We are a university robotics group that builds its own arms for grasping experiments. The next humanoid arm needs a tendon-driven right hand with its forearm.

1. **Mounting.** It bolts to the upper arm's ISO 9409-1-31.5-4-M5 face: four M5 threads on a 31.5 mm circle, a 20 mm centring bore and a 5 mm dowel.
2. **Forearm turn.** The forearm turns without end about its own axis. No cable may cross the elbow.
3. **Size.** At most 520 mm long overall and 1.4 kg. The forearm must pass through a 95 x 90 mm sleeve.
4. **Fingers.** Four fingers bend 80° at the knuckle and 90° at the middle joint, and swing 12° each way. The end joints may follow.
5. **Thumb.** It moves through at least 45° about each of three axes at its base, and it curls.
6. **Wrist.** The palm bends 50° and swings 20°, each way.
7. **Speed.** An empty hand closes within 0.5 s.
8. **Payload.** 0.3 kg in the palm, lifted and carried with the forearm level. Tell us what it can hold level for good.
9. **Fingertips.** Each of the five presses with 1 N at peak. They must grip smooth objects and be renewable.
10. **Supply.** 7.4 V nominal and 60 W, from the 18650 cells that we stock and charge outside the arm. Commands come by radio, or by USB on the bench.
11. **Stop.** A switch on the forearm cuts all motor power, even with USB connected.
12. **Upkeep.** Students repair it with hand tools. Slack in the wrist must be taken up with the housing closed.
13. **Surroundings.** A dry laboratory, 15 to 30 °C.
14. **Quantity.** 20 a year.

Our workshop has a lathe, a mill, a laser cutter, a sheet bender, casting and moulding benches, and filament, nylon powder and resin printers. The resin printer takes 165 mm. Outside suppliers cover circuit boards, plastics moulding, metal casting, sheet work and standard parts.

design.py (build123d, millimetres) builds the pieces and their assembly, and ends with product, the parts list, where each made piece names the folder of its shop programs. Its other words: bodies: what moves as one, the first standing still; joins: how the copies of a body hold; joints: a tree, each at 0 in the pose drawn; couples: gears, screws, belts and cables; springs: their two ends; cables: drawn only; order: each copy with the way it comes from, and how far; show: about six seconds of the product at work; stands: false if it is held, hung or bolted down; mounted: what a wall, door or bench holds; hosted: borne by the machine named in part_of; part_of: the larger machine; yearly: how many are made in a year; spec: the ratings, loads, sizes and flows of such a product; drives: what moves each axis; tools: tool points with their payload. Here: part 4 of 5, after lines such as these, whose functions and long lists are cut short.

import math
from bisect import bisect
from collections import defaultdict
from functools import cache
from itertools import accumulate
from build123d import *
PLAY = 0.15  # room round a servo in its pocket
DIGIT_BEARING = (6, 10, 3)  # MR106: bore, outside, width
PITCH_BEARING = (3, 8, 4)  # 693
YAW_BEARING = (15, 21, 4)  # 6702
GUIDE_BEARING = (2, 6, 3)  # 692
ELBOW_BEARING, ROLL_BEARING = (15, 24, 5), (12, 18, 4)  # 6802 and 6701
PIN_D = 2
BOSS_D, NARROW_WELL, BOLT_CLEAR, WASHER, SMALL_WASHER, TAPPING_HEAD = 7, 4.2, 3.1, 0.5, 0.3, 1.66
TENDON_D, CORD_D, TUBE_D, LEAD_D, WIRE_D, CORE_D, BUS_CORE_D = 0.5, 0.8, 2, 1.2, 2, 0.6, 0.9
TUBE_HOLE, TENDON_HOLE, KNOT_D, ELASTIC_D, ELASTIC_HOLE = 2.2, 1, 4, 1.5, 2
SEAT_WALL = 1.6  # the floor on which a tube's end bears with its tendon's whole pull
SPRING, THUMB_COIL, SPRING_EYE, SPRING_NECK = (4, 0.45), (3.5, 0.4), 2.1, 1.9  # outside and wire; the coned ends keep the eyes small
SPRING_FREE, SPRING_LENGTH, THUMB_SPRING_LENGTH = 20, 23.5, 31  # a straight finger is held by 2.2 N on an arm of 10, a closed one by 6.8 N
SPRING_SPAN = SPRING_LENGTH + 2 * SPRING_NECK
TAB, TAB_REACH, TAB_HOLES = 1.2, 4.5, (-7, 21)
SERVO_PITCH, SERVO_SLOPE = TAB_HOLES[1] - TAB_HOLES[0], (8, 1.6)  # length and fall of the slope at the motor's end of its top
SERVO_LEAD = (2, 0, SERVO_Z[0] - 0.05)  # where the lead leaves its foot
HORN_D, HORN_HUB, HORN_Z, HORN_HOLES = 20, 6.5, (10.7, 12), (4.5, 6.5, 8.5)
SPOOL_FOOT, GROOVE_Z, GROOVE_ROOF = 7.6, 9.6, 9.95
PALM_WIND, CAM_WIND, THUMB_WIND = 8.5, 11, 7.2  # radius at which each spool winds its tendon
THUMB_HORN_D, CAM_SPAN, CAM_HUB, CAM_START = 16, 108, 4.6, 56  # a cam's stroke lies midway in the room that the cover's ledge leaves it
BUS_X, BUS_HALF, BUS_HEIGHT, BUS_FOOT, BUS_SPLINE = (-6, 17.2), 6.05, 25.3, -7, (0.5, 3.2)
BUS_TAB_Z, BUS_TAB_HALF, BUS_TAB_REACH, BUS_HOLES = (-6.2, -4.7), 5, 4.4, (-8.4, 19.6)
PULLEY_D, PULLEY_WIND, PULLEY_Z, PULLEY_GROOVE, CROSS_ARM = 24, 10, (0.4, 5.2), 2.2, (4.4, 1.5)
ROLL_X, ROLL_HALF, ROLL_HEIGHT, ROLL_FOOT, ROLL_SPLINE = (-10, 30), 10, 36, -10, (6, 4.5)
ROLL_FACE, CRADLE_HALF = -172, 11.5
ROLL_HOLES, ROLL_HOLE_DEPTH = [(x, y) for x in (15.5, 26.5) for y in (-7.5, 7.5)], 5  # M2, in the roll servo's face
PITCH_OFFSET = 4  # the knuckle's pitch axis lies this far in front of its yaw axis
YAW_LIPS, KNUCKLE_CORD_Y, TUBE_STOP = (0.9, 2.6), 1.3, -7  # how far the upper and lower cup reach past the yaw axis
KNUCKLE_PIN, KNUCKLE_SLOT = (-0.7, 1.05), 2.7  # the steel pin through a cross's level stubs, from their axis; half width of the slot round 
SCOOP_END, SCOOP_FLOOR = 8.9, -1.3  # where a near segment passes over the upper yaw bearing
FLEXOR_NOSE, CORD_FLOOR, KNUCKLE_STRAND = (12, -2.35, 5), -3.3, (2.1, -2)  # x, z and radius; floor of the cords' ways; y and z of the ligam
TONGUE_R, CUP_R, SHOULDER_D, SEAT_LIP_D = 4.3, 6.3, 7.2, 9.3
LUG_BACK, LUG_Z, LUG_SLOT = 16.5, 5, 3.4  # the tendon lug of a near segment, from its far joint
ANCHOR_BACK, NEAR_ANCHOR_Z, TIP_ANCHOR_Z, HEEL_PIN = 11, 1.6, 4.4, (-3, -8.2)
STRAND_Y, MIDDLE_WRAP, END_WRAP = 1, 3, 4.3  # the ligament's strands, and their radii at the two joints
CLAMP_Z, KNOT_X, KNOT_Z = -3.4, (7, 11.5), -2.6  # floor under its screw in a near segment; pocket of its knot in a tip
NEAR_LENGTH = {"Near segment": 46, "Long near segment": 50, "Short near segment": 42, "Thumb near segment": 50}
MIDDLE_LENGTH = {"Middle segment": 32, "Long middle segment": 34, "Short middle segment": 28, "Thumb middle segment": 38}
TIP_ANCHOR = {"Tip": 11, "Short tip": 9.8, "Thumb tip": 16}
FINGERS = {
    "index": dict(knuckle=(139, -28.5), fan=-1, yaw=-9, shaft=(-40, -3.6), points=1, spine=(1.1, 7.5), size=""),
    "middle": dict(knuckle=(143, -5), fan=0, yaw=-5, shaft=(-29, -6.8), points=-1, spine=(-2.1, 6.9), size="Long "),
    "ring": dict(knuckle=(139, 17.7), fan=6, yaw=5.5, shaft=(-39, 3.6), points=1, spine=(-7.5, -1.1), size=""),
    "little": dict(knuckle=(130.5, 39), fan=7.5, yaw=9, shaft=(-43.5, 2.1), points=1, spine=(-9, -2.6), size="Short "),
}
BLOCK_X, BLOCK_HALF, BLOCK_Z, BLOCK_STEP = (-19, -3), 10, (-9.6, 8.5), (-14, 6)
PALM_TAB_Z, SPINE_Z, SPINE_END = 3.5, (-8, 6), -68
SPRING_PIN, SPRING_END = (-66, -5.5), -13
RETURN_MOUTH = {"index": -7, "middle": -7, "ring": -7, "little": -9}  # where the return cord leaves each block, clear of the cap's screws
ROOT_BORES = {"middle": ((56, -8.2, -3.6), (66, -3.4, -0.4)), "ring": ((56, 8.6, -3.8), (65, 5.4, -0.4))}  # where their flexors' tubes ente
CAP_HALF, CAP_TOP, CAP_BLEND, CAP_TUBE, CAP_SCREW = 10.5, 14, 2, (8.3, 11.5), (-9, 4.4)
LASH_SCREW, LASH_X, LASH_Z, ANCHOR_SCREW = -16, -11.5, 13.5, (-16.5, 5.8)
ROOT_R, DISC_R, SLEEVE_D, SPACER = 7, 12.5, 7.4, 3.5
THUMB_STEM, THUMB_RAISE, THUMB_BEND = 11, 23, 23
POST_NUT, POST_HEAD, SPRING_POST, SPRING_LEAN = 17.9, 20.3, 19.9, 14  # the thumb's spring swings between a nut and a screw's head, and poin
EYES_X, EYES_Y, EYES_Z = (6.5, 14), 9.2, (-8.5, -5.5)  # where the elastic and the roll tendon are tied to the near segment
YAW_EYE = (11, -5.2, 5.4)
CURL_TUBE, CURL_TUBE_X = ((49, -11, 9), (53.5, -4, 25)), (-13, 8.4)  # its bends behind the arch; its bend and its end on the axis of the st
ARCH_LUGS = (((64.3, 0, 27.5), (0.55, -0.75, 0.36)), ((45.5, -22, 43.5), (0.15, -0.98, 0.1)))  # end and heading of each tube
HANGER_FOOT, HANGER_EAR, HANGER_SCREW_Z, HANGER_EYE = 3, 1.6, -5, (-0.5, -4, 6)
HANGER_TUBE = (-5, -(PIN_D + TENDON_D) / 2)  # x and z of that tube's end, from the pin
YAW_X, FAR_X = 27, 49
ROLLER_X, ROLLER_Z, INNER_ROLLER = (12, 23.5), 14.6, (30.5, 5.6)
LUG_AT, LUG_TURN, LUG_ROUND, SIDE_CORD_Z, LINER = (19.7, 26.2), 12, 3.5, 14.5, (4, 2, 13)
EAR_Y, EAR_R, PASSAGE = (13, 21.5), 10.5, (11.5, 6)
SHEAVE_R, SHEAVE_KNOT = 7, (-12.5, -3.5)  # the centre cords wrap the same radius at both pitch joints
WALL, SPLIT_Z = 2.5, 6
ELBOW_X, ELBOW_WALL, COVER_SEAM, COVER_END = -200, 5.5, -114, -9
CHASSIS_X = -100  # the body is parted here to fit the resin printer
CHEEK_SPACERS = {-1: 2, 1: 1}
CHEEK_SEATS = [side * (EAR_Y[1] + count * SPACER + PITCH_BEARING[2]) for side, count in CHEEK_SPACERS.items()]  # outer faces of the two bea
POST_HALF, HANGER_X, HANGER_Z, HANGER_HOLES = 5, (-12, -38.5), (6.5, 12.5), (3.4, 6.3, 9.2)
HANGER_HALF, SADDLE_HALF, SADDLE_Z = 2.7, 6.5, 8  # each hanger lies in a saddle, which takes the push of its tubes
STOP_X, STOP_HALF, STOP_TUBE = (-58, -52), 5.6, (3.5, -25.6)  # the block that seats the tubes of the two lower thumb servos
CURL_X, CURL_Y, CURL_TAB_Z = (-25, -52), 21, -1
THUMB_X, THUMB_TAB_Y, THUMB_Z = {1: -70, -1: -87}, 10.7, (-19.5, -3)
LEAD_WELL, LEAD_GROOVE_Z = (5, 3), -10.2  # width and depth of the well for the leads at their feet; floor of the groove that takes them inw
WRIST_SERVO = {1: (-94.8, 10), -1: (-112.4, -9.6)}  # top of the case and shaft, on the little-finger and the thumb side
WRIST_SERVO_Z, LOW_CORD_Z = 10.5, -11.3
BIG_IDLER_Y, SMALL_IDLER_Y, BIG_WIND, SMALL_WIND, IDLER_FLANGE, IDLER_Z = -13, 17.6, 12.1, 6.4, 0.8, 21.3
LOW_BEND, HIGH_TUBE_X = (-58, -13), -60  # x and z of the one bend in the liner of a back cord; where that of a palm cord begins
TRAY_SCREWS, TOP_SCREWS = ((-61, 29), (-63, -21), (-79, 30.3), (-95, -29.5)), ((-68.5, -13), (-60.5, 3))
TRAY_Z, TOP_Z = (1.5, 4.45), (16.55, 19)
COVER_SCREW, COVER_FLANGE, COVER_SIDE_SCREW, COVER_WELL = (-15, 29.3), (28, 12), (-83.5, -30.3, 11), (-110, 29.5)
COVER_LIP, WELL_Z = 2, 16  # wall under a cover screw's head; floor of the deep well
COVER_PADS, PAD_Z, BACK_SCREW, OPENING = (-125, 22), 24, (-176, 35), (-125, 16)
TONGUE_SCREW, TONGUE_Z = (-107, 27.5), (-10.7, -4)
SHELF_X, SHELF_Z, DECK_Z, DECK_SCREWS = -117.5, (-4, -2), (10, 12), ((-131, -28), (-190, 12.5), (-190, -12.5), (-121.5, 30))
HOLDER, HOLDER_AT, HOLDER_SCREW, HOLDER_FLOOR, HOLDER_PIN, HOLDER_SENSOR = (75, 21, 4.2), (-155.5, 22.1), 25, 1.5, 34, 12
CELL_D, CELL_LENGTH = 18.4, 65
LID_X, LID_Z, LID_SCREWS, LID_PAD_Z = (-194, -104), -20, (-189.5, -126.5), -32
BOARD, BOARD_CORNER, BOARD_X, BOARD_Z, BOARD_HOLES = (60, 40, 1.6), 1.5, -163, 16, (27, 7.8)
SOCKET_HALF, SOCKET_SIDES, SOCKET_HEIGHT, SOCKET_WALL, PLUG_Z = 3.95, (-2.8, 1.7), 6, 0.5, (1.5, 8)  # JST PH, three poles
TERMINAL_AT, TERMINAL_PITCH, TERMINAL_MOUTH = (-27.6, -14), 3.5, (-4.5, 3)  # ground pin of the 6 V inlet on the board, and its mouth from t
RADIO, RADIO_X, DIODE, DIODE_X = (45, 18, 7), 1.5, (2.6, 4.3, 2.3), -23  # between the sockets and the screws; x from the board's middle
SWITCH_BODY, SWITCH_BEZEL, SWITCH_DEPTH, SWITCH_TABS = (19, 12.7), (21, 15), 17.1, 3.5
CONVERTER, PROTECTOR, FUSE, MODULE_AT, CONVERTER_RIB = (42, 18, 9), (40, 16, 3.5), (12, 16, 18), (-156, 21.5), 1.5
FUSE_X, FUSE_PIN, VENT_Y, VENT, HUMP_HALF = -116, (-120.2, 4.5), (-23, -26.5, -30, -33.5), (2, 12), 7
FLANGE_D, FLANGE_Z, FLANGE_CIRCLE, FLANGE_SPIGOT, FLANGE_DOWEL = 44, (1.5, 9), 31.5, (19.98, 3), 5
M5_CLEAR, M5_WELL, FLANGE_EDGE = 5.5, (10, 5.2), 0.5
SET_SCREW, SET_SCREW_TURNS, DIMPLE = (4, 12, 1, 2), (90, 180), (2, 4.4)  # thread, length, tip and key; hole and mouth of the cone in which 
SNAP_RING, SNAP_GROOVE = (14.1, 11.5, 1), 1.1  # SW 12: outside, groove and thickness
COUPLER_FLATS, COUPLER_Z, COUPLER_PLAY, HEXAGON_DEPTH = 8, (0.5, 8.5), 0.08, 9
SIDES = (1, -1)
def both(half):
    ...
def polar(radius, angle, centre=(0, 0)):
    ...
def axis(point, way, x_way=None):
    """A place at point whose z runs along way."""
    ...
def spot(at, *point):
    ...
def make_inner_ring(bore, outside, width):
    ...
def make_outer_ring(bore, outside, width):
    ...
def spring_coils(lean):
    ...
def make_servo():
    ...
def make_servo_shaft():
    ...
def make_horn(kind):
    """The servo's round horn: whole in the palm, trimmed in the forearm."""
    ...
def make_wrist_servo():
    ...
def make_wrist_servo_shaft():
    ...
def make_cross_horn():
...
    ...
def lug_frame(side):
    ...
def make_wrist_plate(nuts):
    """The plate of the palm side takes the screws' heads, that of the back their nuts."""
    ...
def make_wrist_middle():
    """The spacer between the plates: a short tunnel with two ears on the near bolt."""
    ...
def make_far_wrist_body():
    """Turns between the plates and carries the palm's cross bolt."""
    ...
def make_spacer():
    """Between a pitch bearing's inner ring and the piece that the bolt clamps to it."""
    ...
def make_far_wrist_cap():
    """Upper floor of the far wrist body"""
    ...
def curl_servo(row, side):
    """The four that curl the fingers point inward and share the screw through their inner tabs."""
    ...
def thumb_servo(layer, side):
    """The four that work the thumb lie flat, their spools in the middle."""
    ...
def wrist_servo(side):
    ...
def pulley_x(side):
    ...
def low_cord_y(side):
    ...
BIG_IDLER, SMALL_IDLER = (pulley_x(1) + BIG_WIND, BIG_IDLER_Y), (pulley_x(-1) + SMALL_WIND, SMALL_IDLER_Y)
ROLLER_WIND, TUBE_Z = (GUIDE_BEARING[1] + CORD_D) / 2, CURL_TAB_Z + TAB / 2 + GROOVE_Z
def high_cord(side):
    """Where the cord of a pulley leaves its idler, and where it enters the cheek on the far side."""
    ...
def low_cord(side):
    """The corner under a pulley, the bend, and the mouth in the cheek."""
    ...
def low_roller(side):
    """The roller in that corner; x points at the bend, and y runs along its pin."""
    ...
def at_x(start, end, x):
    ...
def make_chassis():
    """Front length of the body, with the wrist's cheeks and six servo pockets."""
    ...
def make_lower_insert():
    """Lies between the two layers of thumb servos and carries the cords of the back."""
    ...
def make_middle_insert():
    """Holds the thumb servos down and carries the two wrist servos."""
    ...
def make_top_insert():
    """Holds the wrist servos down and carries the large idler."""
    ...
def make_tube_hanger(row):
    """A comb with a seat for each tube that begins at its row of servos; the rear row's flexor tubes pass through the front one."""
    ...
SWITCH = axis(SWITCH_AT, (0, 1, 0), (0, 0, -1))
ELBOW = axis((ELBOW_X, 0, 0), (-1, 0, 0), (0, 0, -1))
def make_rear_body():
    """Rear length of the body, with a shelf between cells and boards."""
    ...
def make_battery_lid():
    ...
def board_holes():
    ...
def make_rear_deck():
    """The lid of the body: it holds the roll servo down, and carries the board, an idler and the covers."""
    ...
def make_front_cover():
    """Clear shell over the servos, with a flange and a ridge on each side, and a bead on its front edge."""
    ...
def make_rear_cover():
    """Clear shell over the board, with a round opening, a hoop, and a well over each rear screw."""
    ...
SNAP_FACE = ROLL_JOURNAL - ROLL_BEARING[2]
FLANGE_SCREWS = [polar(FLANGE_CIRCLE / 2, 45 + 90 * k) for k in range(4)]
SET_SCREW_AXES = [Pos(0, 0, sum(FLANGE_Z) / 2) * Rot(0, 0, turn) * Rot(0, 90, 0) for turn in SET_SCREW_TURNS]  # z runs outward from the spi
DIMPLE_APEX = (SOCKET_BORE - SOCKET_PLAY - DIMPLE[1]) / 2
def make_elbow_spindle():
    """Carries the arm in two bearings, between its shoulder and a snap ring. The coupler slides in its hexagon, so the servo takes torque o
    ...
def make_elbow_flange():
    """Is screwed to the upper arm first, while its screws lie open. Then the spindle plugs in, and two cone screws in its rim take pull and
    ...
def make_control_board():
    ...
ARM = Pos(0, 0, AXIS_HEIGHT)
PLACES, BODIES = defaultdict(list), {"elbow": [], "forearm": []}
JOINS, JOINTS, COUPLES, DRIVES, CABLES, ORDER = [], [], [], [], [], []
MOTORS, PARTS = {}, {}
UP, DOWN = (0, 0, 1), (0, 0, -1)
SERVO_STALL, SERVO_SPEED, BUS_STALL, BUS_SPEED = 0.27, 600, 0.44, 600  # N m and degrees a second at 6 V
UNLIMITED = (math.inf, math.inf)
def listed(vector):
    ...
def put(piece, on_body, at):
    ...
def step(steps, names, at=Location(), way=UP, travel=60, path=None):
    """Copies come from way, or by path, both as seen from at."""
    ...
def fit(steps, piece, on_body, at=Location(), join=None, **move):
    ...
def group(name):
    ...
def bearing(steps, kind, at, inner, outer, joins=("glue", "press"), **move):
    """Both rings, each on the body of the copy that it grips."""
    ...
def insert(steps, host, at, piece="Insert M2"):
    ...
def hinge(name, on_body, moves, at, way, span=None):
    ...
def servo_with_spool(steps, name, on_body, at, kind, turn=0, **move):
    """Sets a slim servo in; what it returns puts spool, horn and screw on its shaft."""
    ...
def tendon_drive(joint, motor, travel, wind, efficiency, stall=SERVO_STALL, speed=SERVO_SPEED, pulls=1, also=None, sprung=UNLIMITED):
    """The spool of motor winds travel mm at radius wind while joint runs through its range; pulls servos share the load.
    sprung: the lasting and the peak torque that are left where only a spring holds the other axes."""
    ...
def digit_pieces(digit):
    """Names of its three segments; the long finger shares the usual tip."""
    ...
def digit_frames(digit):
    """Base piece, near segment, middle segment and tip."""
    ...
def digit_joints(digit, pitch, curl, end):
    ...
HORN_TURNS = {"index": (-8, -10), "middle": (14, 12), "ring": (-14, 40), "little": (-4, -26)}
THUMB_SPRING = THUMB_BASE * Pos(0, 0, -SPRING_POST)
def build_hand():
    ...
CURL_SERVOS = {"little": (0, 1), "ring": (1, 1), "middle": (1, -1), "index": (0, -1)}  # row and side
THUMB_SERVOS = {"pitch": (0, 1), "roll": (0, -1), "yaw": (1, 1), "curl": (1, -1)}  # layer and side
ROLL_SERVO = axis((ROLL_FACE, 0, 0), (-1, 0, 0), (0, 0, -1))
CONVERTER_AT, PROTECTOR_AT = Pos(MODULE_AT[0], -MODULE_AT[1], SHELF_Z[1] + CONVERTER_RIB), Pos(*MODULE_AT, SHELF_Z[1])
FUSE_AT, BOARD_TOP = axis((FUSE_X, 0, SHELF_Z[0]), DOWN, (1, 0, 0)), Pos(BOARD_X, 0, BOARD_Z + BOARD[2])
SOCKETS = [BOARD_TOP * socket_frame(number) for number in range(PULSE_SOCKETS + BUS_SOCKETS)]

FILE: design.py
def build_forearm(hand):
    buried = []
    for job, (layer, side) in THUMB_SERVOS.items():
        steps, done = group(f"thumb {job} servo")
        servo_with_spool(steps, f"thumb {job}", "forearm", thumb_servo(layer, side), "thumb")()
        buried.append(done())

    steps, done = group("wrist drive")
    tray = fit(steps, "Middle insert", "forearm")
    for x, y in TOP_SCREWS:
        insert(steps, tray, Pos(x, y, TOP_Z[0]))
    insert(steps, tray, axis(COVER_SIDE_SCREW, (0, -1, 0)))
    for side, name in zip(SIDES, ("left wrist", "right wrist")):
        at, rotor = wrist_servo(side), name + " spool"
        MOTORS[name] = [put("Wrist servo", "forearm", at), put("Wrist servo shaft", rotor, at)]
        step(steps, MOTORS[name])
        hinge(rotor, "forearm", rotor, at, UP)
        fit(steps, "Tapping screw 2x6", "forearm", at * Pos(BUS_HOLES[1], 0, BUS_TAB_Z[1]))
        fit(steps, "Wrist pulley", rotor, at)
        fit(steps, "Cross horn", rotor, at)
        fit(steps, "Horn screw", rotor, at * Pos(0, 0, PULLEY_Z[1]))
    wrist_drive = done()

    steps, done = group("rear body")
    rear = fit(steps, "Rear body", "forearm")
    for side in SIDES:
        insert(steps, rear, Pos(TONGUE_SCREW[0], side * TONGUE_SCREW[1], TONGUE_Z[0]), "Insert M3")
        holder = axis((HOLDER_AT[0], side * HOLDER_AT[1], SHELF_Z[0]), DOWN, (side, 0, 0))
        cradle = fit(steps, "Cell holder", "forearm", holder)
        for x in both(HOLDER_SCREW):
            screw = fit(steps, "Tapping screw 2x6", "forearm", holder * Pos(x, 0, HOLDER_FLOOR))
            fit(steps, "Insulator", "forearm", holder * Pos(x, 0, HOLDER_FLOOR + TAPPING_HEAD), (screw, "glue"))
        cell = put("Cell", "forearm", holder * axis((-CELL_LENGTH / 2, 0, HOLDER[2] + CELL_D / 2), (1, 0, 0)))
        step(steps, [cell], holder)
        JOINS.append([cell, cradle, "snap"])
    for x in LID_SCREWS:
        insert(steps, rear, axis((x, 0, LID_PAD_Z), DOWN))
    for x, y in DECK_SCREWS:
        insert(steps, rear, Pos(x, y, DECK_Z[0]))
    for piece, at in (("Converter", CONVERTER_AT), ("Protection board", PROTECTOR_AT), ("Fuse holder", FUSE_AT)):
        fit(steps, piece, "forearm", at, (rear, "glue"))
    fit(steps, "Switch", "forearm", SWITCH, (rear, "press"))  # it snaps in by two ears, which are not drawn
    spindle = put("Elbow spindle", "elbow", ELBOW)
    bearing(steps, "Roll", ELBOW * Pos(0, 0, SNAP_FACE), spindle, rear, (None, "glue"), path=[(0, 0, -12), (-60, 0, 0)])
    bearing(steps, "Elbow", ELBOW * Pos(0, 0, -ELBOW_BEARING[2]), spindle, rear, (None, "glue"))
    step(steps, [spindle], ELBOW)
    fit(steps, "Snap ring", "elbow", ELBOW * Pos(0, 0, SNAP_FACE - SNAP_RING[2]), (spindle, "snap"), path=[(0, 0, -10), (-60, 0, 0)])
    fit(steps, "Spline coupler", "elbow", ROLL_SERVO, path=[(0, 0, -14), (-60, 0, 0)])
    roll = [put("Roll servo", "forearm", ROLL_SERVO), put("Roll servo shaft", "elbow", ROLL_SERVO)]
    step(steps, roll, path=[(ROLL_SPLINE[1] + PLAY, 0, 0), (0, 0, 60)])
    fit(steps, "Screw M3x8", "elbow", ROLL_SERVO * Pos(0, 0, COUPLER_Z[1]))
    for x, y in ROLL_HOLES:
        fit(steps, "Screw M2x6", "forearm", ROLL_SERVO * Pos(x, y, WALL))
    rear_body = done()
    DRIVES.append({"joint": "forearm roll", "by": roll, "rated": 0.5, "peak": 1.5, "speed": 375, "brake": False})

    steps, done = group("elbow flange")
    fit(steps, "Elbow flange", "elbow", ELBOW)
    for x, y in FLANGE_SCREWS:
        fit(steps, "Screw M5x8", "elbow", ELBOW * axis((x, y, FLANGE_Z[0] + M5_WELL[1]), DOWN))
    elbow_flange = done()

    steps, done = group("rear cover")
    cover = fit(steps, "Rear cover", "forearm")
    for side in SIDES:
        insert(steps, cover, axis((BACK_SCREW[0], side * BACK_SCREW[1], SPLIT_Z), DOWN))
    rear_cover = done()

    steps, done = group("control board")
    board = fit(steps, "Control board", "forearm", Pos(BOARD_X, 0, BOARD_Z))
    sockets = [fit(steps, "Servo socket", "forearm", at, (board, "solder")) for at in SOCKETS]
    for piece, x in (("Radio module", RADIO_X), ("Diode", DIODE_X)):
        fit(steps, piece, "forearm", BOARD_TOP * Pos(x, 0, 0), (board, "solder"))
    control_board = done()

    steps = []
    chassis = fit(steps, "Chassis", "forearm")
    for x, y, z in [(x, y, TRAY_Z[0]) for x, y in TRAY_SCREWS] + [(x, 0, HANGER_Z[0]) for x in HANGER_X] + [(COVER_SCREW[0], y, SPLIT_Z) for y in both(COVER_SCREW[1])]:
        insert(steps, chassis, Pos(x, y, z))
    bolt = put("Bolt M3x70", "wrist near", axis((0, CHEEK_SEATS[0], 0), (0, -1, 0)))
    for side in SIDES:
        bearing(steps, "Pitch", axis((0, side * (POST_HALF - PITCH_BEARING[2]), 0), (0, side, 0), (1, 0, 0)), bolt, chassis, (None, "glue"), path=[(0, 0, 8), (40, 0, 0)])
    for side in SIDES:
        at = low_roller(side)
        rings = [put(f"Guide bearing {ring} ring", "forearm", at * axis((0, -GUIDE_BEARING[2] / 2, 0), (0, 1, 0))) for ring in ("inner", "outer")]
        step(steps, rings)
        pin = put("Pin 10", "forearm", at * axis((0, -5, 0), (0, 1, 0)))
        step(steps, [pin], at, path=[(0, -side * 20.3, 0), (0, 0, 60)])
        JOINS.extend([[pin, chassis, "glue"], [rings[0], pin, "press"]])
    step(steps, [rear_body], way=(-1, 0, 0))
    for side in SIDES:
        fit(steps, "Screw M3x10", "forearm", Pos(TONGUE_SCREW[0], side * TONGUE_SCREW[1], TONGUE_Z[1]))
    for k, servo in enumerate(buried):
        if k == 2:
            fit(steps, "Lower insert", "forearm")
        step(steps, [servo], travel=80)
    step(steps, [wrist_drive])
    for x, y in TRAY_SCREWS:
        fit(steps, "Screw M2x6", "forearm", Pos(x, y, TRAY_Z[1]))
    dress = [servo_with_spool(steps, f"{finger} curl", "forearm", curl_servo(row, side), "cam", side * CAM_START)
             for finger, (row, side) in sorted(CURL_SERVOS.items(), key=lambda item: -item[1][1])]
    for row, x in enumerate(CURL_X):
        fit(steps, "Tapping screw 2x8", "forearm", Pos(x, 0, CURL_TAB_Z + 2 * TAB))
        for side in SIDES:
            fit(steps, "Tapping screw 2x6", "forearm", curl_servo(row, side) * Pos(TAB_HOLES[0], 0, TAB))
    for finish in dress:
        finish()
    for x, piece in zip(HANGER_X, ("Tube hanger", "Rear tube hanger")):
        fit(steps, piece, "forearm", Pos(x, 0, 0))
        fit(steps, "Screw M2x10", "forearm", Pos(x, 0, HANGER_Z[1]))
    top = fit(steps, "Top insert", "forearm")
    for x, y in TOP_SCREWS:
        fit(steps, "Screw M2x6", "forearm", Pos(x, y, TOP_Z[1]))
    idler = Pos(*BIG_IDLER, IDLER_Z - YAW_BEARING[2] / 2)
    fit(steps, "Large idler ring", "forearm", idler, (bearing(steps, "Yaw", idler, top, top, ("glue", None))[1], "press"))
    # the palm's leads are drawn through the tunnel with their plugs on, while the rear bays are still open
    step(steps, [hand], way=(1, 0, 0), travel=120)
    for side, count in CHEEK_SPACERS.items():
        for k in range(count):
            fit(steps, "Spacer", "wrist near", axis((0, side * (EAR_Y[1] + k * SPACER), 0), (0, side, 0)))
        bearing(steps, "Pitch", axis((0, side * (EAR_Y[1] + count * SPACER), 0), (0, side, 0)), bolt, chassis, (None, "press"))
    step(steps, [bolt], way=(0, -1, 0), travel=120)
    fit(steps, "Locknut M3", "wrist near", axis((0, CHEEK_SEATS[1], 0), (0, 1, 0)))
    deck = fit(steps, "Rear deck", "forearm")
    for x, y, z in [(COVER_PADS[0], y, PAD_Z) for y in both(COVER_PADS[1])] + [(*COVER_WELL, DECK_Z[1])]:
        insert(steps, deck, Pos(x, y, z))
    for x, y in DECK_SCREWS:
        fit(steps, "Screw M2x6", "forearm", Pos(x, y, DECK_Z[1]))
    idler = Pos(*SMALL_IDLER, IDLER_Z - DIGIT_BEARING[2] / 2)
    fit(steps, "Idler ring", "forearm", idler, (bearing(steps, "Digit", idler, deck, deck, ("glue", None))[1], "press"))
    step(steps, [control_board])
    for x, y in board_holes():
        fit(steps, "Tapping screw 2x6", "forearm", Pos(x, y, BOARD_Z + BOARD[2]))
    for at, socket in zip(SOCKETS, sockets):
        fit(steps, "Servo plug", "forearm", at, (socket, "press"))
    # Each pulley's two cords pull against each other, so drawing the back one taut under its screw tightens both; this can be done again with all covers on.
    for finger in ("index", "little"):
        aside, done = group(finger + " cord clamp")
        fit(aside, "Screw M2x6", "palm", cord_clamp(finger) * Pos(0, 0, CORD_D + SMALL_WASHER))
        fit(aside, "Washer M2", "palm", cord_clamp(finger) * Pos(0, 0, CORD_D), way=DOWN)
        step(steps, [done()], cord_clamp(finger))
    fit(steps, "Front cover", "forearm")
    step(steps, [rear_cover])
    fit(steps, "Screw M2x8", "forearm", Pos(*COVER_WELL, WELL_Z))
    fit(steps, "Screw M2x6", "forearm", axis(COVER_SIDE_SCREW, (0, -1, 0)) * Pos(0, 0, COVER_LIP))
    for side in SIDES:
        fit(steps, "Screw M2x8", "forearm", Pos(COVER_SCREW[0], side * COVER_SCREW[1], COVER_FLANGE[1] - COVER_LIP))
        fit(steps, "Screw M2x6", "forearm", Pos(COVER_PADS[0], side * COVER_PADS[1], PAD_Z + WALL))
        fit(steps, "Screw M2x10", "forearm", axis((BACK_SCREW[0], side * BACK_SCREW[1], 0), DOWN))
    fit(steps, "Battery lid", "forearm", way=DOWN)
    for x in LID_SCREWS:
        fit(steps, "Screw M2x6", "forearm", axis((x, 0, LID_PAD_Z - WALL), DOWN))
    step(steps, [elbow_flange], ELBOW)
    for at in SET_SCREW_AXES:
        fit(steps, "Set screw M4x12", "elbow", ELBOW * at * Pos(0, 0, DIMPLE_APEX + SET_SCREW[2] / 2 + SET_SCREW[1]))
    ORDER.extend(steps)


KNUCKLE_YAW, KNUCKLE_PITCH, MIDDLE_RANGE, END_RANGE, THUMB_CURL, WRIST_PITCH, WRIST_YAW = 15, 90, 100, 70, 70, 30, 25
THUMB_YAW, THUMB_ROLL, THUMB_PITCH = (-30, 20), (-15, 45), (-18, 42)
# What each cord travels over its joint's range; a flexor's counts the end joint, the wrist's both pitch joints
WRIST_TRAVEL, KNUCKLE_TRAVEL = (28, 23.5), (4, 17.7)  # pitch and yaw; yaw and pitch
FLEXOR_TRAVEL = {"index": 21, "middle": 21.5, "ring": 21, "little": 19.5}
THUMB_TRAVEL = {"yaw": -18.5, "roll": -9.5, "pitch": 16.5, "curl": 18.5}
GUIDED, SHEATHED = 0.8, 0.65  # what is left of a cord's pull after its guides, and after a tube through the wrist
# Where a cord also pulls on other axes that only a spring holds, the spring sets the torque. Lasting and peak torque of the weaker way, N m:
FREE_YAW = (0.017, 0.017)  # a free finger: its spring's 22 N mm, by the tendons' arms of 7.9 in yaw and 10.3 in pitch
THUMB_TORQUES = {"yaw": (0.03, 0.09), "roll": (0.025, 0.07), "pitch": (0.025, 0.06)}  # the least over its own range, and in the middle of it


def build_axes():
    flex = (0, -1, 0)
    hinge("forearm roll", "elbow", "forearm", Pos(ELBOW_X, 0, 0), (1, 0, 0))  # the servo's encoder reads the whole turn, also on waking, and no cable crosses this axis
    hinge("wrist pitch", "forearm", "wrist near", Location(), flex, both(WRIST_PITCH))
    # bent far forward, the wrist cannot also yaw fully toward the thumb, whose arch then meets the plate
    hinge("wrist yaw", "wrist near", "wrist far", Pos(YAW_X, 0, 0), UP, both(WRIST_YAW))
    hinge("palm pitch", "wrist far", "palm", Pos(FAR_X, 0, 0), flex, both(WRIST_PITCH))
    COUPLES.append({"follows": "palm pitch", "drive": "wrist pitch", "ratio": 1, "cable": True})
    # Both servos of the wrist, and both of a knuckle, turn for either of its axes; each spool is coupled to one of them
    bus = dict(wind=PULLEY_WIND, efficiency=GUIDED, stall=BUS_STALL, speed=BUS_SPEED, pulls=2)
    tendon_drive("wrist pitch", "left wrist", WRIST_TRAVEL[0], also="wrist yaw", **bus)
    tendon_drive("wrist yaw", "right wrist", -WRIST_TRAVEL[1], also="wrist pitch", **bus)
    for finger, sizes in FINGERS.items():
        # a finger has its whole yaw while its neighbour swings the same way
        hinge(f"{finger} yaw", "palm", f"{finger} knuckle", section_frame(finger), UP, (-KNUCKLE_YAW - sizes["yaw"], KNUCKLE_YAW - sizes["yaw"]))
        digit_joints(finger, (0, KNUCKLE_PITCH), (0, MIDDLE_RANGE), (0, END_RANGE))
        # Both tendons also bend the knuckle, so a finger has more than its rated yaw torque only against a grasped thing
        tendon_drive(f"{finger} yaw", f"{finger} front", KNUCKLE_TRAVEL[0], PALM_WIND, GUIDED, also=f"{finger} pitch", sprung=FREE_YAW)
        tendon_drive(f"{finger} pitch", f"{finger} rear", -outward(finger) * KNUCKLE_TRAVEL[1], PALM_WIND, GUIDED, also=f"{finger} yaw")
        tendon_drive(f"{finger} curl", f"{finger} curl", -CURL_SERVOS[finger][1] * FLEXOR_TRAVEL[finger], CAM_WIND, SHEATHED * GUIDED)
    # The three tendons of the thumb's base each act on all of its axes. An axis reaches its ends alone, and seven tenths of
    # the way together with the others, until the thumb lies on its hanger; each spool is coupled to one axis
    bend = (-THUMB_BEND, THUMB_CURL - THUMB_BEND)
    hinge("thumb yaw", "palm", "thumb ring", THUMB_BASE, DOWN, THUMB_YAW)
    hinge("thumb roll", "thumb ring", "thumb knuckle", THUMB_BASE, (1, 0, 0), THUMB_ROLL)
    digit_joints("thumb", THUMB_PITCH, bend, bend)
    for job, (layer, side) in THUMB_SERVOS.items():
        tendon_drive(f"thumb {job}", f"thumb {job}", side * (2 * layer - 1) * THUMB_TRAVEL[job], THUMB_WIND, SHEATHED,
                     also={"yaw": "thumb pitch", "pitch": "thumb yaw"}.get(job), sprung=THUMB_TORQUES.get(job, UNLIMITED))


build_forearm(build_hand())
build_axes()


# ---------------------------------------------------------------- tendons, cords, tubes and leads
# Knots are not drawn, nor the blobs of glue that keep the tubes on their seats while they are slack
LINE, CORD, PTFE, ELASTIC = "#f4f1ea braided cord", "#3a3a3c braided cord", "white plastic", "white rubber"
CORES = ("#e07818 plastic", "#b8281c plastic", "#5a3418 plastic")  # signal, plus, ground
BEND = 3.3  # radius of a bend, in diameters
RED, BLACK_WIRE = "#b8281c rubber", "black rubber"


def via(on_body, at, *points):
    return [(on_body, spot(ARM * at, *point)) for point in points]


def fixed(on_body, *points):
    return via(on_body, Location(), *points)


def passing(on_body, before, after, share):
    """The stop at which a straight run between two stops passes a link."""
    return [(on_body, before[1] + (after[1] - before[1]) * share)]


def cable(d, finish, stops):
    """A run through the stops; at each it heads between its neighbours, nearer to the closer one."""
    legs = [b[1] - a[1] for a, b in zip(stops, stops[1:])]
    ways = [legs[0], *(a.normalized() * b.length + b.normalized() * a.length for a, b in zip(legs, legs[1:])), legs[-1]]
    CABLES.append({"d": d, "finish": finish, "through": [[name, listed(point), listed(way.normalized())] for (name, point), way in zip(stops, ways)]})


def taut(stops, radii):
    """Straight between the stops, with a round bend at each."""
    out = [stops[0]]
    shares = [0.95, *[0.45] * (len(stops) - 3), 0.95]  # of each leg, that a bend may take
    for (_, a), (name, b), (_, c), radius, before, after in zip(stops, stops[1:], stops[2:], radii[1:], shares, shares[1:]):
        back, ahead = a - b, c - b
        reach = min(max(radius / math.tan(math.radians(back.get_angle(ahead)) / 2), 0.6), before * back.length, after * ahead.length)
        out += [(name, b + back.normalized() * reach), (name, b + ahead.normalized() * reach)]
    return out + [stops[-1]]


def run(d, finish, stops, radii=None):
    """A cord or lead of straight runs and round bends."""
    points = taut(stops, radii or [BEND * d] * len(stops))
    legs = [b[1] - a[1] for a, b in zip(points[::2], points[1::2])]
    CABLES.append({"d": d, "finish": finish, "through": [[name, listed(point), listed(legs[k // 2].normalized())] for k, (name, point) in enumerate(points)]})


def lead(stops, d=CORE_D, bend=BEND * LEAD_D):
    """A servo's three cores, laid together."""
    points = taut(stops, [bend] * len(stops))
    legs, normal, cores = [(b[1] - a[1]).normalized() for a, b in zip(points[::2], points[1::2])], Vector(1, 1, 1), [[] for _ in CORES]
    for k, (name, point) in enumerate(points):
        way = legs[k // 2]
        normal = (normal - way * normal.dot(way)).normalized()
        for n, core in enumerate(cores):
            u, v = polar(d / math.sqrt(3), 120 * n)
            core.append([name, listed(point + normal * u + way.cross(normal) * v), listed(way)])
    CABLES.extend({"d": d, "finish": finish, "through": core} for finish, core in zip(CORES, cores))


def tendon(before, tube, after):
    """A line that runs bare, through its tube, and bare again."""
    run(TENDON_D, LINE, before + tube + after, [BEND * (TUBE_D if stop in tube[1:-1] else TENDON_D) for stop in before + tube + after])
    run(TUBE_D, PTFE, tube)


def under_knuckle_pin(y, d):
    return (PITCH_OFFSET + KNUCKLE_PIN[0], y, KNUCKLE_PIN[1] - (PIN_D + d) / 2 - 0.05)


def flexor_in_digit(digit):
    near_piece, middle_piece, tip_piece = digit_pieces(digit)
    base, near, middle, tip = digit_frames(digit)
    length, pins = NEAR_LENGTH[near_piece], middle_pins(middle_piece)
    if digit == "thumb":
        knuckle, entry = [(THUMB_STEM, 0, 0)], [(8, 0, 0), (length - 26, 0, 2.1)]
    else:
        knuckle, entry = [(0, 0, 0), under_knuckle_pin(0, TENDON_D)], [(FLEXOR_NOSE[0], 0, FLEXOR_NOSE[1] - TENDON_D / 2)]
    return (via(f"{digit} knuckle", base, *knuckle) + via(f"{digit} near", near, *entry, (length - LUG_BACK, 0, 3.3), (length - 4, 0, 3.6))
            + via(f"{digit} middle", middle, (pins[0][0], 0, 3.2), (pins[1][0], 0, 3.2)) + via(f"{digit} tip", tip, (0, 0, 4.4), (4.2, 0, 3.5), (TIP_ANCHOR[tip_piece] - 2.1, 0, 2.7)))


def ligament(digit):
    """Two strands from a screw in the near segment to a knot in the tip; they cross between, so that the end joint follows."""
    near_piece, middle_piece, _ = digit_pieces(digit)
    _, near, middle, tip = digit_frames(digit)
    length, span, wrap = NEAR_LENGTH[near_piece], MIDDLE_LENGTH[middle_piece], end_wrap(middle_piece) + 0.1
    for side in SIDES:
        y, start = side * STRAND_Y, MIDDLE_WRAP + 0.1
        ends = [(t * span, y, side * (t * (start + wrap) - start)) for t in (0.06, 0.94)]
        first = [(-ANCHOR_BACK + 1, CLAMP_Z - 0.45), (-2.8, CLAMP_Z - 0.6), *(polar(start + 0.3, a) for a in ((260,) if side > 0 else (180, 140, 100)))]
        last = [*(polar(wrap + 0.1, a) for a in ((85, 55, 25, -5) if side > 0 else (-85, -60))), (4, KNOT_Z), (KNOT_X[0] + 2, KNOT_Z)]
        run(CORD_D, CORD, via(f"{digit} near", near, *((length + x, y, z) for x, z in first)) + via(f"{digit} middle", middle, *ends)
            + via(f"{digit} tip", tip, *((x, y, z) for x, z in last)))


def knuckle_ligament(digit, side, onward):
    """From its screw a strand goes on through the near segment and past the pitch axis, so that it holds the cups on their bearings at every angle."""
    length, (y, z) = NEAR_LENGTH[digit_pieces(digit)[0]], KNUCKLE_STRAND
    run(CORD_D, CORD, via(f"{digit} near", digit_frames(digit)[1], (length - ANCHOR_BACK - 1.4, side * STRAND_Y, CLAMP_Z - 0.6), (SCOOP_END - 0.5, side * y, z)) + onward)


def return_cord(digit, start):
    near_piece, middle_piece, _ = digit_pieces(digit)
    _, near, middle, _ = digit_frames(digit)
    length, (x, z) = NEAR_LENGTH[near_piece], middle_pins(middle_piece)[2]
    run(TENDON_D, LINE, start + via(f"{digit} near", near, (length + HEEL_PIN[0], 0, HEEL_PIN[1] - 1.4)) + via(f"{digit} middle", middle, (x, 0, z - 1.4)))


WEAVE = {"index": (15, 8.2), "little": (10.4, 7.7)}  # where the rear tube dodges the neighbour's spools


def to_board(number):
    """From behind the chassis, up in front of the board and back to a plug."""
    x, y, z = spot(SOCKETS[number], 0, sum(SOCKET_SIDES) / 2, PLUG_Z[1] + 0.05)
    k, odd = divmod(number, 2)
    lane, row = (1 - 2 * odd) * (8.6 + 1.3 * (k % 4)), 1.35 * (k // 4)
    front, bundle, low, high = -109 + 1.3 * odd, 4.2 + 1.2 * k, 5 + 2 * odd, z + 4.8 - row / 3
    return fixed("forearm", (front, bundle, -12), (front, bundle, low), (-119.5, bundle, low), (-124.8 - row, lane, low), (-124.8 - row, lane, high), (x, y, high), (x, y, z))


def along_floor(side, k):
    y = side * (6.5 + 1.35 * k)
    return fixed("forearm", (-58, y, -26.4), (-103.5, y, -26.4))

def wire_hand():
    for n, (finger, sizes) in enumerate(FINGERS.items()):
        at, (x, y), middle = section_frame(finger), sizes["shaft"], spine_y(finger)
        _, near, _, _ = digit_frames(finger)
        lug = NEAR_LENGTH[digit_pieces(finger)[0]] - LUG_BACK
        for k, which in enumerate(("front", "rear")):
            side, z, shaft = outward(finger) * (1 - 2 * k), PALM_TAB_Z + k * TAB + GROOVE_Z, x - k * SERVO_PITCH
            hole, lane = (side * CAP_TUBE[0], CAP_TUBE[1]), y + side * 11.3
            if not k:
                tube = [(min(shaft + 8.5, -23), y + side * (8.4 if finger != "middle" else 9.4), z - 0.3)]
            elif finger in WEAVE:
                ahead, near_lane = WEAVE[finger]
                tube = [(shaft + ahead, y + side * near_lane, z - 0.3), (x, lane, 13), (x + ahead, y + side * near_lane, 12.8)]
            else:
                tube = [(shaft + 7, y + side * 9.4, z - 0.4), (x, lane, 12.3)]
            tube = via("palm", at, *tube, (BLOCK_STEP[0] - 2, *hole), (BLOCK_X[1] + 1, *hole))
            end = via(f"{finger} near", near, (lug - 7.5, side * LUG_SLOT, 5.4), (lug - 1.3, side * LUG_SLOT, LUG_Z))
            tendon(via(f"{finger} {which} spool", at, (shaft, y + side * (PALM_WIND + 0.1), z)), tube, passing(f"{finger} knuckle", tube[-1], end[0], 0.12) + end)
            # the tendon's end comes up through the horn and is tied to the screw
            run(TENDON_D, LINE, via(f"{finger} {which} spool", palm_servos(finger)[k] * Rot(0, 0, HORN_TURNS[finger][k]), *((r, 0, HORN_Z[1] + 0.3) for r in (HORN_HOLES[2], 2.1))))
        ligament(finger)
        for side in SIDES:  # under the pin and up through the stub to the cap's screw, where it is drawn taut with the knuckle bent
            px, py, pz = under_knuckle_pin(side * KNUCKLE_STRAND[0], CORD_D)
            cross = [(px + 0.4, py, pz - 0.05), (px - 0.7, py, pz), *((0, side * KNUCKLE_CORD_Y, z) for z in (KNUCKLE_PIN[1] + 1.4, BLOCK_Z[1] + 0.9))]
            knuckle_ligament(finger, side, via(f"{finger} knuckle", digit_frames(finger)[0], *cross)
                             + via("palm", at, (BLOCK_X[1], side * 0.45, BLOCK_Z[1] + 1.5), (LASH_X - 0.5, side * 0.45, CAP_TOP + 0.4), (LASH_SCREW + 2.3, side * 0.9, CAP_TOP + 0.5)))
        return_cord(finger, via("palm", at, (SPRING_PIN[0] + SPRING_SPAN + 1.7, middle, SPRING_PIN[1]), (SPRING_END - 0.8, middle, SPRING_PIN[1]),
                                (RETURN_MOUTH[finger], 0, BLOCK_Z[0] - 0.4)) + via(f"{finger} near", near, (2, 0, -10.5)))

        # the flexor, from its cam through the wrist and the spine
        row, side = CURL_SERVOS[finger]
        hole, z = side * HANGER_HOLES[2 - row], curl_servo(row, side).position.Z + GROOVE_Z
        forearm = [(HANGER_X[row] - HANGER_HALF + SEAT_WALL + 0.05, hole, TUBE_Z), (HANGER_X[0] + 6, hole, TUBE_Z)]
        lane = side * (8.6 - 2.3 * row)
        wrist = fixed("forearm", *forearm) + fixed("wrist near", (7, lane, 3.6), (16, lane, 2.4)) + fixed("wrist far", (40, side * (11.3 - 2.4 * row), -3))
        entry = SPINE_END + 14
        palm = {"index": fixed("palm", (FAR_X, -11.3, -5.1), (58, -13, -3.6), (66, -18.3, -0.8)) + via("palm", at, (entry - 7, middle + 5.2, -0.8)),
                "little": fixed("palm", (FAR_X, 11.3, -5), (58, 15, -4.6), (66, 19.6, -4.6)) + via("palm", at, (entry - 6, middle - 4.6, -1.6)),
                "ring": fixed("palm", (FAR_X, 8.9, -5.2), *ROOT_BORES["ring"]),
                "middle": fixed("palm", (FAR_X, -8.9, -5.2), *ROOT_BORES["middle"])}[finger]
        spine = via("palm", at, (SPINE_END + 9 if finger in ROOT_BORES else entry + 4, middle, 0), (BLOCK_X[0] - 4, middle, 0), (TUBE_STOP - 0.1, 0, 0))
        start = fixed(f"{finger} curl spool", (CURL_X[row], side * (CURL_Y - CAM_WIND - 0.1), z - 0.2)) + fixed("forearm", (HANGER_X[row] - HANGER_HALF - 0.4, hole, TUBE_Z))
        tendon(start, wrist + palm + spine, flexor_in_digit(finger))

        # the two servos' leads, along the back of the palm and through the wrist
        side = 1 if n > 1 else -1
        for k, servo in enumerate(palm_servos(finger)):
            j = 2 * (n % 2) + k
            foot = spot(servo, *SERVO_LEAD)
            lead(fixed("palm", tuple(foot), (foot.X, foot.Y, -19), (62, side * (9 + 1.3 * j), -17), (FAR_X, side * (9.5 + 1.3 * j), -7.2))
                + fixed("wrist far", (40, side * (6.5 + 1.3 * j), -1.2)) + fixed("wrist near", (14, side * 10.6, 2 - 1.4 * j), (1, side * 11.6, -3 - 1.3 * j))
                + fixed("forearm", (-17, side * (10 + 1.3 * j), -22.5)) + along_floor(side, j) + to_board(2 * j + (side < 0)))

    # a cable tie round the two tubes in the middle of the palm
    cable(1.2, BLACK_WIRE, fixed("palm", *((109, 3 + 5.3 * u, 12.2 + 2.4 * v) for u, v in (polar(1, 90 + 45 * k) for k in range(9)))))

    # the cord that lashes the four caps together
    lash = []
    for finger in FINGERS:
        at, top = section_frame(finger), CAP_TOP + 0.5
        lash += via("palm", at, (LASH_X, -CAP_HALF + 0.5, top), (LASH_X, -5, top), (LASH_SCREW + 2.5, 0, top + 0.1), (LASH_X, 5, top), (LASH_X, CAP_HALF - 0.5, top))
    cable(CORD_D, CORD, via("palm", section_frame("index"), (LASH_X, -CAP_HALF - 0.6, 0), (LASH_X, -CAP_HALF - 0.9, CAP_TOP - 1.5)) + lash
          + via("palm", section_frame("little"), (LASH_X, CAP_HALF + 0.9, CAP_TOP - 1.5), (LASH_X, CAP_HALF + 0.6, 0)))


def wire_thumb():
    _, near, _, _ = digit_frames("thumb")
    lug = NEAR_LENGTH["Thumb near segment"] - LUG_BACK
    ligament("thumb")
    for side in SIDES:
        x, y, top = THUMB_STEM - 0.4, side * (KNUCKLE_STRAND[0] - 0.1), TONGUE_R + CORD_D
        knuckle_ligament("thumb", side, via("thumb knuckle", THUMB_BASE, (x, y, 0.2), (x, y, top), (x, 0, top)))
    return_cord("thumb", via("thumb ring", THUMB_SPRING * spring_coils(SPRING_LEAN), (THUMB_SPRING_LENGTH + SPRING_NECK + 1.7, 0, 0)))

    # The three tendons of the base pull against the spring, and against a loop of elastic cord (6 N) that draws the thumb
    # down and rolls it back; the loop is listed as two cables
    for gap in both(ELASTIC_D / 2):
        x, y, z = HANGER_EYE
        run(ELASTIC_D, ELASTIC, via("palm", hanger_foot(), (x + gap, y + 1.7, z + 0.6)) + via("thumb near", near, (EYES_X[0] + gap, EYES_Y + 3, sum(EYES_Z) / 2)))

    def through(point, way, back, ahead):
        return fixed("palm", *(tuple(Vector(point) + Vector(way).normalized() * t) for t in (-back, ahead)))

    # The tendons are tied to their horns before the servos are buried; their slack is taken up at the thumb's eyes and pin, which stay in reach.
    for job, (layer, side) in THUMB_SERVOS.items():
        x, z, groove = THUMB_X[side], THUMB_Z[layer], side * (THUMB_TAB_Y - GROOVE_Z)
        wall, y, height = (HANGER_X[1] - HANGER_HALF, side * HANGER_HOLES[0], TUBE_Z) if layer else (STOP_X[0], side * STOP_TUBE[0], STOP_TUBE[1])
        start = fixed(f"thumb {job} spool", (x, groove, z + (2 * layer - 1) * (THUMB_WIND + 0.1))) + fixed("forearm", (wall - 0.4, y, height))
        onward = ([(-30, y, height), (-19.4, side * 6.6, 6.9), (-7, side * 6.6, -3.6)] if layer
                  else [(-48, y, height), (-30, side * 4.4, -23), (-20, side * 7.6, -19.6), (-7, side * 8.8, -4.4)])
        forearm = fixed("forearm", (wall + SEAT_WALL + 0.05, y, height), *onward)
        lane = {"pitch": 6.3, "roll": -8.6, "yaw": 4, "curl": -6.3}[job]
        wrist = fixed("wrist near", (4, side * (8.8 - 2.2 * layer), -3.6), (16, lane, -1.8))
        if job == "pitch":
            palm = fixed("wrist far", (38, 8.6, 1.5)) + fixed("palm", (47, 9.2, 7), (54, 9, 19)) + through(*ARCH_LUGS[0], 7, -0.05)
            end = through(*ARCH_LUGS[0], 0, SEAT_WALL + 0.4)[1:] + via("thumb near", near, (lug - 1.2, -LUG_SLOT, LUG_Z + 2.6), (lug - 1.3, -LUG_SLOT, LUG_Z + 0.3))
        elif job == "roll":
            palm = fixed("wrist far", (34, 4, 0), (41, 8, 2.6)) + fixed("palm", (46.5, 8.4, 10), (47, 6, 24), (45, -6, 41)) + through(*ARCH_LUGS[1], 7, -0.05)
            sleeve = through(*ARCH_LUGS[1], -SEAT_WALL - 0.05, 5) + fixed("palm", (50, -31, 45), (54, -35, 44.8))
            run(TUBE_D, PTFE, sleeve)
            end = sleeve[1:] + via("thumb near", near, *((EYES_X[1], EYES_Y, z) for z in (EYES_Z[0] - 2.5, EYES_Z[1])))
        elif job == "yaw":
            (tube_end, low), (x, y, z) = HANGER_TUBE, YAW_EYE
            palm = (fixed("wrist far", (34, -4, 0), (41, -8, 2.6)) + fixed("palm", (50, -8.6, 7.5), (64, -15.4, 12), (74.5, -13.5, 16.5))
                    + via("palm", HANGER_GUIDE, (tube_end - 11, 0, low), (tube_end - 0.05, 0, low)))
            wrap = [(u, 0, v) for u, v in (polar(0.15 - low, angle) for angle in (-70, -30, 10))]
            end = via("palm", HANGER_GUIDE, *wrap) + via("thumb near", near, (x, y + 1.5, z), (x, y - 2.2, z))
        else:  # the flexor enters along the stem, so that it turns none of the three axes of the base
            palm = (fixed("wrist far", (34, -6.3, 0), (41, -10.3, 2.6)) + fixed("palm", *CURL_TUBE) + via("palm", THUMB_BASE, (CURL_TUBE_X[0], 0, 0))
                    + via("thumb ring", THUMB_BASE, (CURL_TUBE_X[1] - 1.5, 0, 0)) + via("thumb knuckle", THUMB_BASE, (CURL_TUBE_X[1] - 0.1, 0, 0)))
            end = flexor_in_digit("thumb")
        link = {"yaw": "thumb ring", "roll": "thumb knuckle", "pitch": "thumb knuckle"}.get(job)
        if link:
            end[-2:-2] = passing(link, end[-3], end[-2], 0.4)
        tendon(start, forearm + wrist + palm, end)


def wire_wrist():
    for side in SIDES:
        # each pulley works a diagonal pair: over an idler to the far palm side, round a roller to its own side of the back
        rotor, x, (_, y) = ("left" if side > 0 else "right") + " wrist spool", pulley_x(side), WRIST_SERVO[side]
        idler, radius = (BIG_IDLER, BIG_WIND + 0.05) if side > 0 else (SMALL_IDLER, SMALL_WIND + 0.05)
        arc = [(*polar(radius / math.cos(math.radians(15)), 180 + side * a, idler), IDLER_Z) for a in (15, 45, 75)]
        (leaves, cheek), (corner, bend, mouth) = high_cord(side), low_cord(side)
        high_tube, low_tube = [at_x(leaves, cheek, HIGH_TUBE_X), cheek, (mouth.X, cheek.Y, cheek.Z)], [at_x(corner, bend, max(corner.X + 8, CHASSIS_X)), bend, mouth]
        for way, guides, tube in ((1, [*arc, (leaves.X + 6, leaves.Y - side * 0.05, IDLER_Z - 0.25)], high_tube), (-1, [corner - (0.05, 0, 0.05)], low_tube)):
            flank = -side * way
            lug = Pos(0, 0, (way - 1) * SIDE_CORD_Z) * lug_frame(flank)
            finger = "little" if flank > 0 else "index"
            hole, inside = map(Vector, cord_anchor(finger, way))
            start = (x, y, WRIST_SERVO_Z + PULLEY_WIND + 0.05) if way > 0 else (x, low_cord_y(side) + side * 0.05, WRIST_SERVO_Z)
            liner, end = via("wrist near", lug, (-6.5, 0, 0), (8.5, 0, 0)), fixed("palm", hole + (hole - inside).normalized() * 0.7, inside)
            if way < 0:  # out of the disc's face, and round its screw under the washer
                face = spot(cord_clamp(finger), 0, 0, CORD_D / 2).Y
                end += fixed("palm", (inside.X, face, inside.Z)) + via("palm", cord_clamp(finger), *((*polar(2.1, flank * angle), CORD_D / 2) for angle in (45, 135, 225, 315)))
            forearm = fixed("forearm", *guides, *tube[1:-1], Vector(tube[-1]) + (1.2, 0, 0))
            stops = fixed(rotor, start) + forearm + liner + passing("wrist far", liner[-1], end[0], 0.7)
            run(CORD_D, CORD, stops + end, [radius if way > 0 else ROLLER_WIND] * len(stops) + [BEND * CORD_D] + [CORD_D] * (len(end) - 1))
            run(TUBE_D, PTFE, fixed("forearm", *tube))

        # The centre cords pass over one pitch pivot and under the other, on sheaves of one radius. They pull against each other,
        # so the one that ends under a screw by the middle knuckle tightens both.
        high, y = ROLLER_Z + ROLLER_WIND + 0.05, side * 0.2
        wrap = [(x, y, side * z) for x, z in (polar(SHEAVE_R + 0.3, a) for a in (170, 140))]
        end = [(67, y, -SHEAVE_R)] if side > 0 else [(76, y, SHEAVE_R), spot(section_frame("middle"), ANCHOR_SCREW[0] - 2.1, ANCHOR_SCREW[1], BLOCK_STEP[1] + 0.5)]
        run(CORD_D, CORD, fixed("forearm", (SHEAVE_KNOT[0], 2 * y, SHEAVE_KNOT[1]), *wrap) + fixed("wrist near", (ROLLER_X[0] - 1.3, y, side * high), (YAW_X, y, side * high))
            + fixed("wrist far", (YAW_X, y, side * 3.4)) + fixed("palm", (FAR_X - 1.8, y, -side * (SHEAVE_R + 0.1)), *end), [high - ROLLER_Z] * 9)
        run(TUBE_D, PTFE, fixed("wrist near", (14.4, 0, side * high), (21, 0, side * high)))


def wire_forearm():
    for row, side in CURL_SERVOS.values():
        foot = spot(curl_servo(row, side), *SERVO_LEAD)
        lead(fixed("forearm", tuple(foot), (foot.X, foot.Y - side * 1.5, -23.5)) + along_floor(side, 4 + row) + to_board(8 + 2 * row + (side < 0)))
    for layer, side in THUMB_SERVOS.values():  # from the foot into the well, and inward between the two layers
        foot = spot(thumb_servo(layer, side), *SERVO_LEAD)
        x, well, y, z = foot.X + 1.6 * layer - 0.8, foot.Y + side * (LEAD_WELL[1] - 0.8), side * (10.5 + 2.5 * (1 - layer)), LEAD_GROOVE_Z + 1.3
        lead(fixed("forearm", tuple(foot), (foot.X, well, foot.Z), (x, well, z), (x, y, z), (-104, y, z)) + to_board(12 + 2 * layer + (side < 0))[1:], bend=BEND * CORE_D)
    left, right = (WRIST_SERVO[side][1] + side * (BUS_X[0] - 0.05) for side in SIDES)
    lead(fixed("forearm", (-76, left, 9), (-78, -1.2, 9), (-91, -1.5, 7.5), (-97, -1.6, 3), (-103, -1.2, 3)) + to_board(16)[1:], BUS_CORE_D)
    lead(fixed("forearm", (-105, right, 9), (-105, 6, 8)) + to_board(17)[1:], BUS_CORE_D)
    lead(fixed("forearm", (ROLL_FACE + ROLL_HEIGHT + 0.05, 0, 5.5), (-131, 0, 5.5)) + to_board(18)[3:], BUS_CORE_D)


def wire_supply():
    floor, (rear, front), y = SHELF_Z[0] + 0.05, (HOLDER_AT[0] + x for x in both(HOLDER_PIN)), HOLDER_AT[1]
    (tap, guard), (outlet, inlet) = ([MODULE_AT[0] + x for x in both(sizes[0] / 2 + 0.05)] for sizes in (PROTECTOR, CONVERTER))
    inner, (fuse_x, fuse_y) = y - HOLDER[1] / 2 + 3.95, FUSE_PIN
    lower, upper = (spot(SWITCH, x, 0, 2 - SWITCH_DEPTH) + (2.45, 0, 0) for x in (SWITCH_TABS, 0.3 - SWITCH_TABS))  # the wires are soldered to the tabs' edges, and sleeved
    minus, mouth, high = spot(BOARD_TOP * Pos(*TERMINAL_AT), 0, *TERMINAL_MOUTH)
    for finish, points in (
            (RED, [(rear, inner, -21), (rear, -inner, -21)]),  # the cells in series, between the roll servo's screws
            (RED, [(front, y, floor), (front, y, 3), (-129, 27.5, 0), (guard, 27.5, 0)]),  # pack to protection board
            (BLACK_WIRE, [(front, -y, floor), (front, -y, 3), (-127, -7, -0.8), (-129, 14.6, -0.5), (guard, 14.6, -0.5)]),
            (RED, [(guard, 25, 0.3), (-127, 25, 2.5), (fuse_x, fuse_y, 3), (fuse_x, fuse_y, floor)]),  # protection board to fuse
            (RED, [(fuse_x, -fuse_y, floor), (fuse_x, -fuse_y, 3), (-136, 17, 4), (-178, 19, 4), lower]),  # fuse to switch
            (RED, [upper, (-176, 20.5, 7.5), (-130, 19, 7.5), (-129.5, -15.5, 3), (inlet, -15.5, 3)]),  # switch to converter
            (BLACK_WIRE, [(guard, 17, -0.3), (-125, 17, -0.3), (-125, -17.5, 0.8), (inlet, -17.5, 0.8)]),
            *((finish, [(outlet, out, low), (pole, out, low), (pole, out, high), (pole, mouth, high)])
              for finish, out, low, pole in ((RED, -25.5, 5, minus + TERMINAL_PITCH), (BLACK_WIRE, -27.5, 2.5, minus)))):
        run(WIRE_D, finish, fixed("forearm", *points))
    run(LEAD_D, CORES[0], fixed("forearm", (rear, y, floor), (rear, y, 0), (-182, 16.5, 0), (tap, 16, 0)))  # balance tap
    # The thermistor's bead is bonded in the floor of the holder under the converter, so that the cells lift out freely.
    x, gap = HOLDER_AT[0] + HOLDER_SENSOR, SHELF_Z[1] + CONVERTER_RIB / 2
    run(CORE_D, BLACK_WIRE, fixed("forearm", (x, MODULE_AT[1] - PROTECTOR[1] / 2 - 0.05, gap), (x, 11.4, gap), (-133, 11.4, gap), (-133, -11.4, gap), (x, -11.4, gap), (x, -y, gap),
                                  (x, -y, SHELF_Z[0] - HOLDER[2] + 0.2)))


wire_hand()
wire_thumb()
wire_wrist()
wire_forearm()
wire_supply()


# ---------------------------------------------------------------- the whole
def copies(piece, shape):
    return [at * shape for at in PLACES[piece]]


if __name__ == "__main__":
    assembly = Compound(children=[
        *copies("Near segment", make_near_segment("Near segment")),  # Near segment
        *copies("Long near segment", make_near_segment("Long near segment")),  # Long near segment
        *copies("Short near segment", make_near_segment("Short near segment")),  # Short near segment
        *copies("Thumb near segment", make_near_segment("Thumb near segment")),  # Thumb near segment
        *copies("Middle segment", make_middle_segment("Middle segment")),  # Middle segment
        *copies("Long middle segment", make_middle_segment("Long middle segment")),  # Long middle segment
        *copies("Short middle segment", make_middle_segment("Short middle segment")),  # Short middle segment
        *copies("Thumb middle segment", make_middle_segment("Thumb middle segment")),  # Thumb middle segment
        *copies("Tip", make_tip("Tip")),  # Tip
        *copies("Tip cap", make_cap("Tip")),  # Tip cap
        *copies("Short tip", make_tip("Short tip")),  # Short tip
        *copies("Short tip cap", make_cap("Short tip")),  # Short tip cap
        *copies("Thumb tip", make_tip("Thumb tip")),  # Thumb tip
        *copies("Thumb tip cap", make_cap("Thumb tip")),  # Thumb tip cap
        *copies("Index section", make_palm_section("index")),  # Index section
        *copies("Middle section", make_palm_section("middle")),  # Middle section
        *copies("Ring section", make_palm_section("ring")),  # Ring section
        *copies("Little section", make_palm_section("little")),  # Little section
        *copies("Knuckle cross", make_knuckle_cross()),  # Knuckle cross
        *copies("Knuckle cap", make_knuckle_cap()),  # Knuckle cap
        *copies("Back of hand", make_back_of_hand()),  # Back of hand
        *copies("Thumb ring", make_thumb_ring()),  # Thumb ring
        *copies("Thumb socket", make_thumb_socket()),  # Thumb socket
        *copies("Thumb pitch piece", make_thumb_pitch_piece()),  # Thumb pitch piece
        *copies("Thumb hanger", make_thumb_hanger()),  # Thumb hanger
        *copies("Spacer", make_spacer()),  # Spacer
        *copies("Wrist middle", make_wrist_middle()),  # Wrist middle
        *copies("Far wrist body", make_far_wrist_body()),  # Far wrist body
        *copies("Far wrist cap", make_far_wrist_cap()),  # Far wrist cap
        *copies("Chassis", make_chassis()),  # Chassis
        *copies("Lower insert", make_lower_insert()),  # Lower insert
        *copies("Middle insert", make_middle_insert()),  # Middle insert
        *copies("Top insert", make_top_insert()),  # Top insert
        *copies("Tube hanger", make_tube_hanger(0)),  # Tube hanger
        *copies("Rear tube hanger", make_tube_hanger(1)),  # Rear tube hanger
        *copies("Rear body", make_rear_body()),  # Rear body
        *copies("Rear deck", make_rear_deck()),  # Rear deck
        *copies("Front cover", make_front_cover()),  # Front cover
        *copies("Rear cover", make_rear_cover()),  # Rear cover
        *copies("Battery lid", make_battery_lid()),  # Battery lid
        *copies("Elbow flange", make_elbow_flange()),  # Elbow flange
        *copies("Elbow spindle", make_elbow_spindle()),  # Elbow spindle
        *copies("Control board", make_control_board()),  # Control board
        *copies("Cam spool", make_cam_spool()),  # Cam spool
        *copies("Wrist pulley", make_wrist_pulley()),  # Wrist pulley
        *copies("Idler ring", make_idler_ring(DIGIT_BEARING, SMALL_WIND)),  # Idler ring
        *copies("Large idler ring", make_idler_ring(YAW_BEARING, BIG_WIND)),  # Large idler ring
        *copies("Cross horn", make_cross_horn()),  # Cross horn
        *copies("Wrist servo", make_wrist_servo()),  # Wrist servo
        *copies("Wrist servo shaft", make_wrist_servo_shaft()),  # Wrist servo shaft
        *copies("Roll servo", make_roll_servo()),  # Roll servo
        *copies("Roll servo shaft", make_roll_servo_shaft()),  # Roll servo shaft
        *copies("Spline coupler", make_spline_coupler()),  # Spline coupler
        *copies("Snap ring", make_snap_ring()),  # Snap ring
        *copies("Servo socket", make_servo_socket()),  # Servo socket
        *copies("Servo plug", make_servo_plug()),  # Servo plug
        *copies("Insulator", make_insulator()),  # Insulator
        *copies("Cell", make_cell()),  # Cell
        *copies("Cell holder", make_cell_holder()),  # Cell holder
        *copies("Switch", make_switch()),  # Switch
        *copies("Palm wrist plate", make_wrist_plate(nuts=False)),  # Palm wrist plate
        *copies("Back wrist plate", make_wrist_plate(nuts=True)),  # Back wrist plate
        *copies("Palm spool", make_round_spool("palm")),  # Palm spool
        *copies("Thumb spool", make_round_spool("thumb")),  # Thumb spool
        *copies("Slim servo", make_servo()),  # Slim servo
        *copies("Slim servo shaft", make_servo_shaft()),  # Slim servo shaft
        *copies("Palm horn", make_horn("palm")),  # Palm horn
        *copies("Cam horn", make_horn("cam")),  # Cam horn
        *copies("Thumb horn", make_horn("thumb")),  # Thumb horn
        *copies("Digit bearing inner ring", make_inner_ring(*DIGIT_BEARING)),  # Digit bearing inner ring
        *copies("Digit bearing outer ring", make_outer_ring(*DIGIT_BEARING)),  # Digit bearing outer ring
        *copies("Pitch bearing inner ring", make_inner_ring(*PITCH_BEARING)),  # Pitch bearing inner ring
        *copies("Pitch bearing outer ring", make_outer_ring(*PITCH_BEARING)),  # Pitch bearing outer ring
        *copies("Yaw bearing inner ring", make_inner_ring(*YAW_BEARING)),  # Yaw bearing inner ring
        *copies("Yaw bearing outer ring", make_outer_ring(*YAW_BEARING)),  # Yaw bearing outer ring
        *copies("Guide bearing inner ring", make_inner_ring(*GUIDE_BEARING)),  # Guide bearing inner ring
        *copies("Guide bearing outer ring", make_outer_ring(*GUIDE_BEARING)),  # Guide bearing outer ring
        *copies("Elbow bearing inner ring", make_inner_ring(*ELBOW_BEARING)),  # Elbow bearing inner ring
        *copies("Elbow bearing outer ring", make_outer_ring(*ELBOW_BEARING)),  # Elbow bearing outer ring
        *copies("Roll bearing inner ring", make_inner_ring(*ROLL_BEARING)),  # Roll bearing inner ring
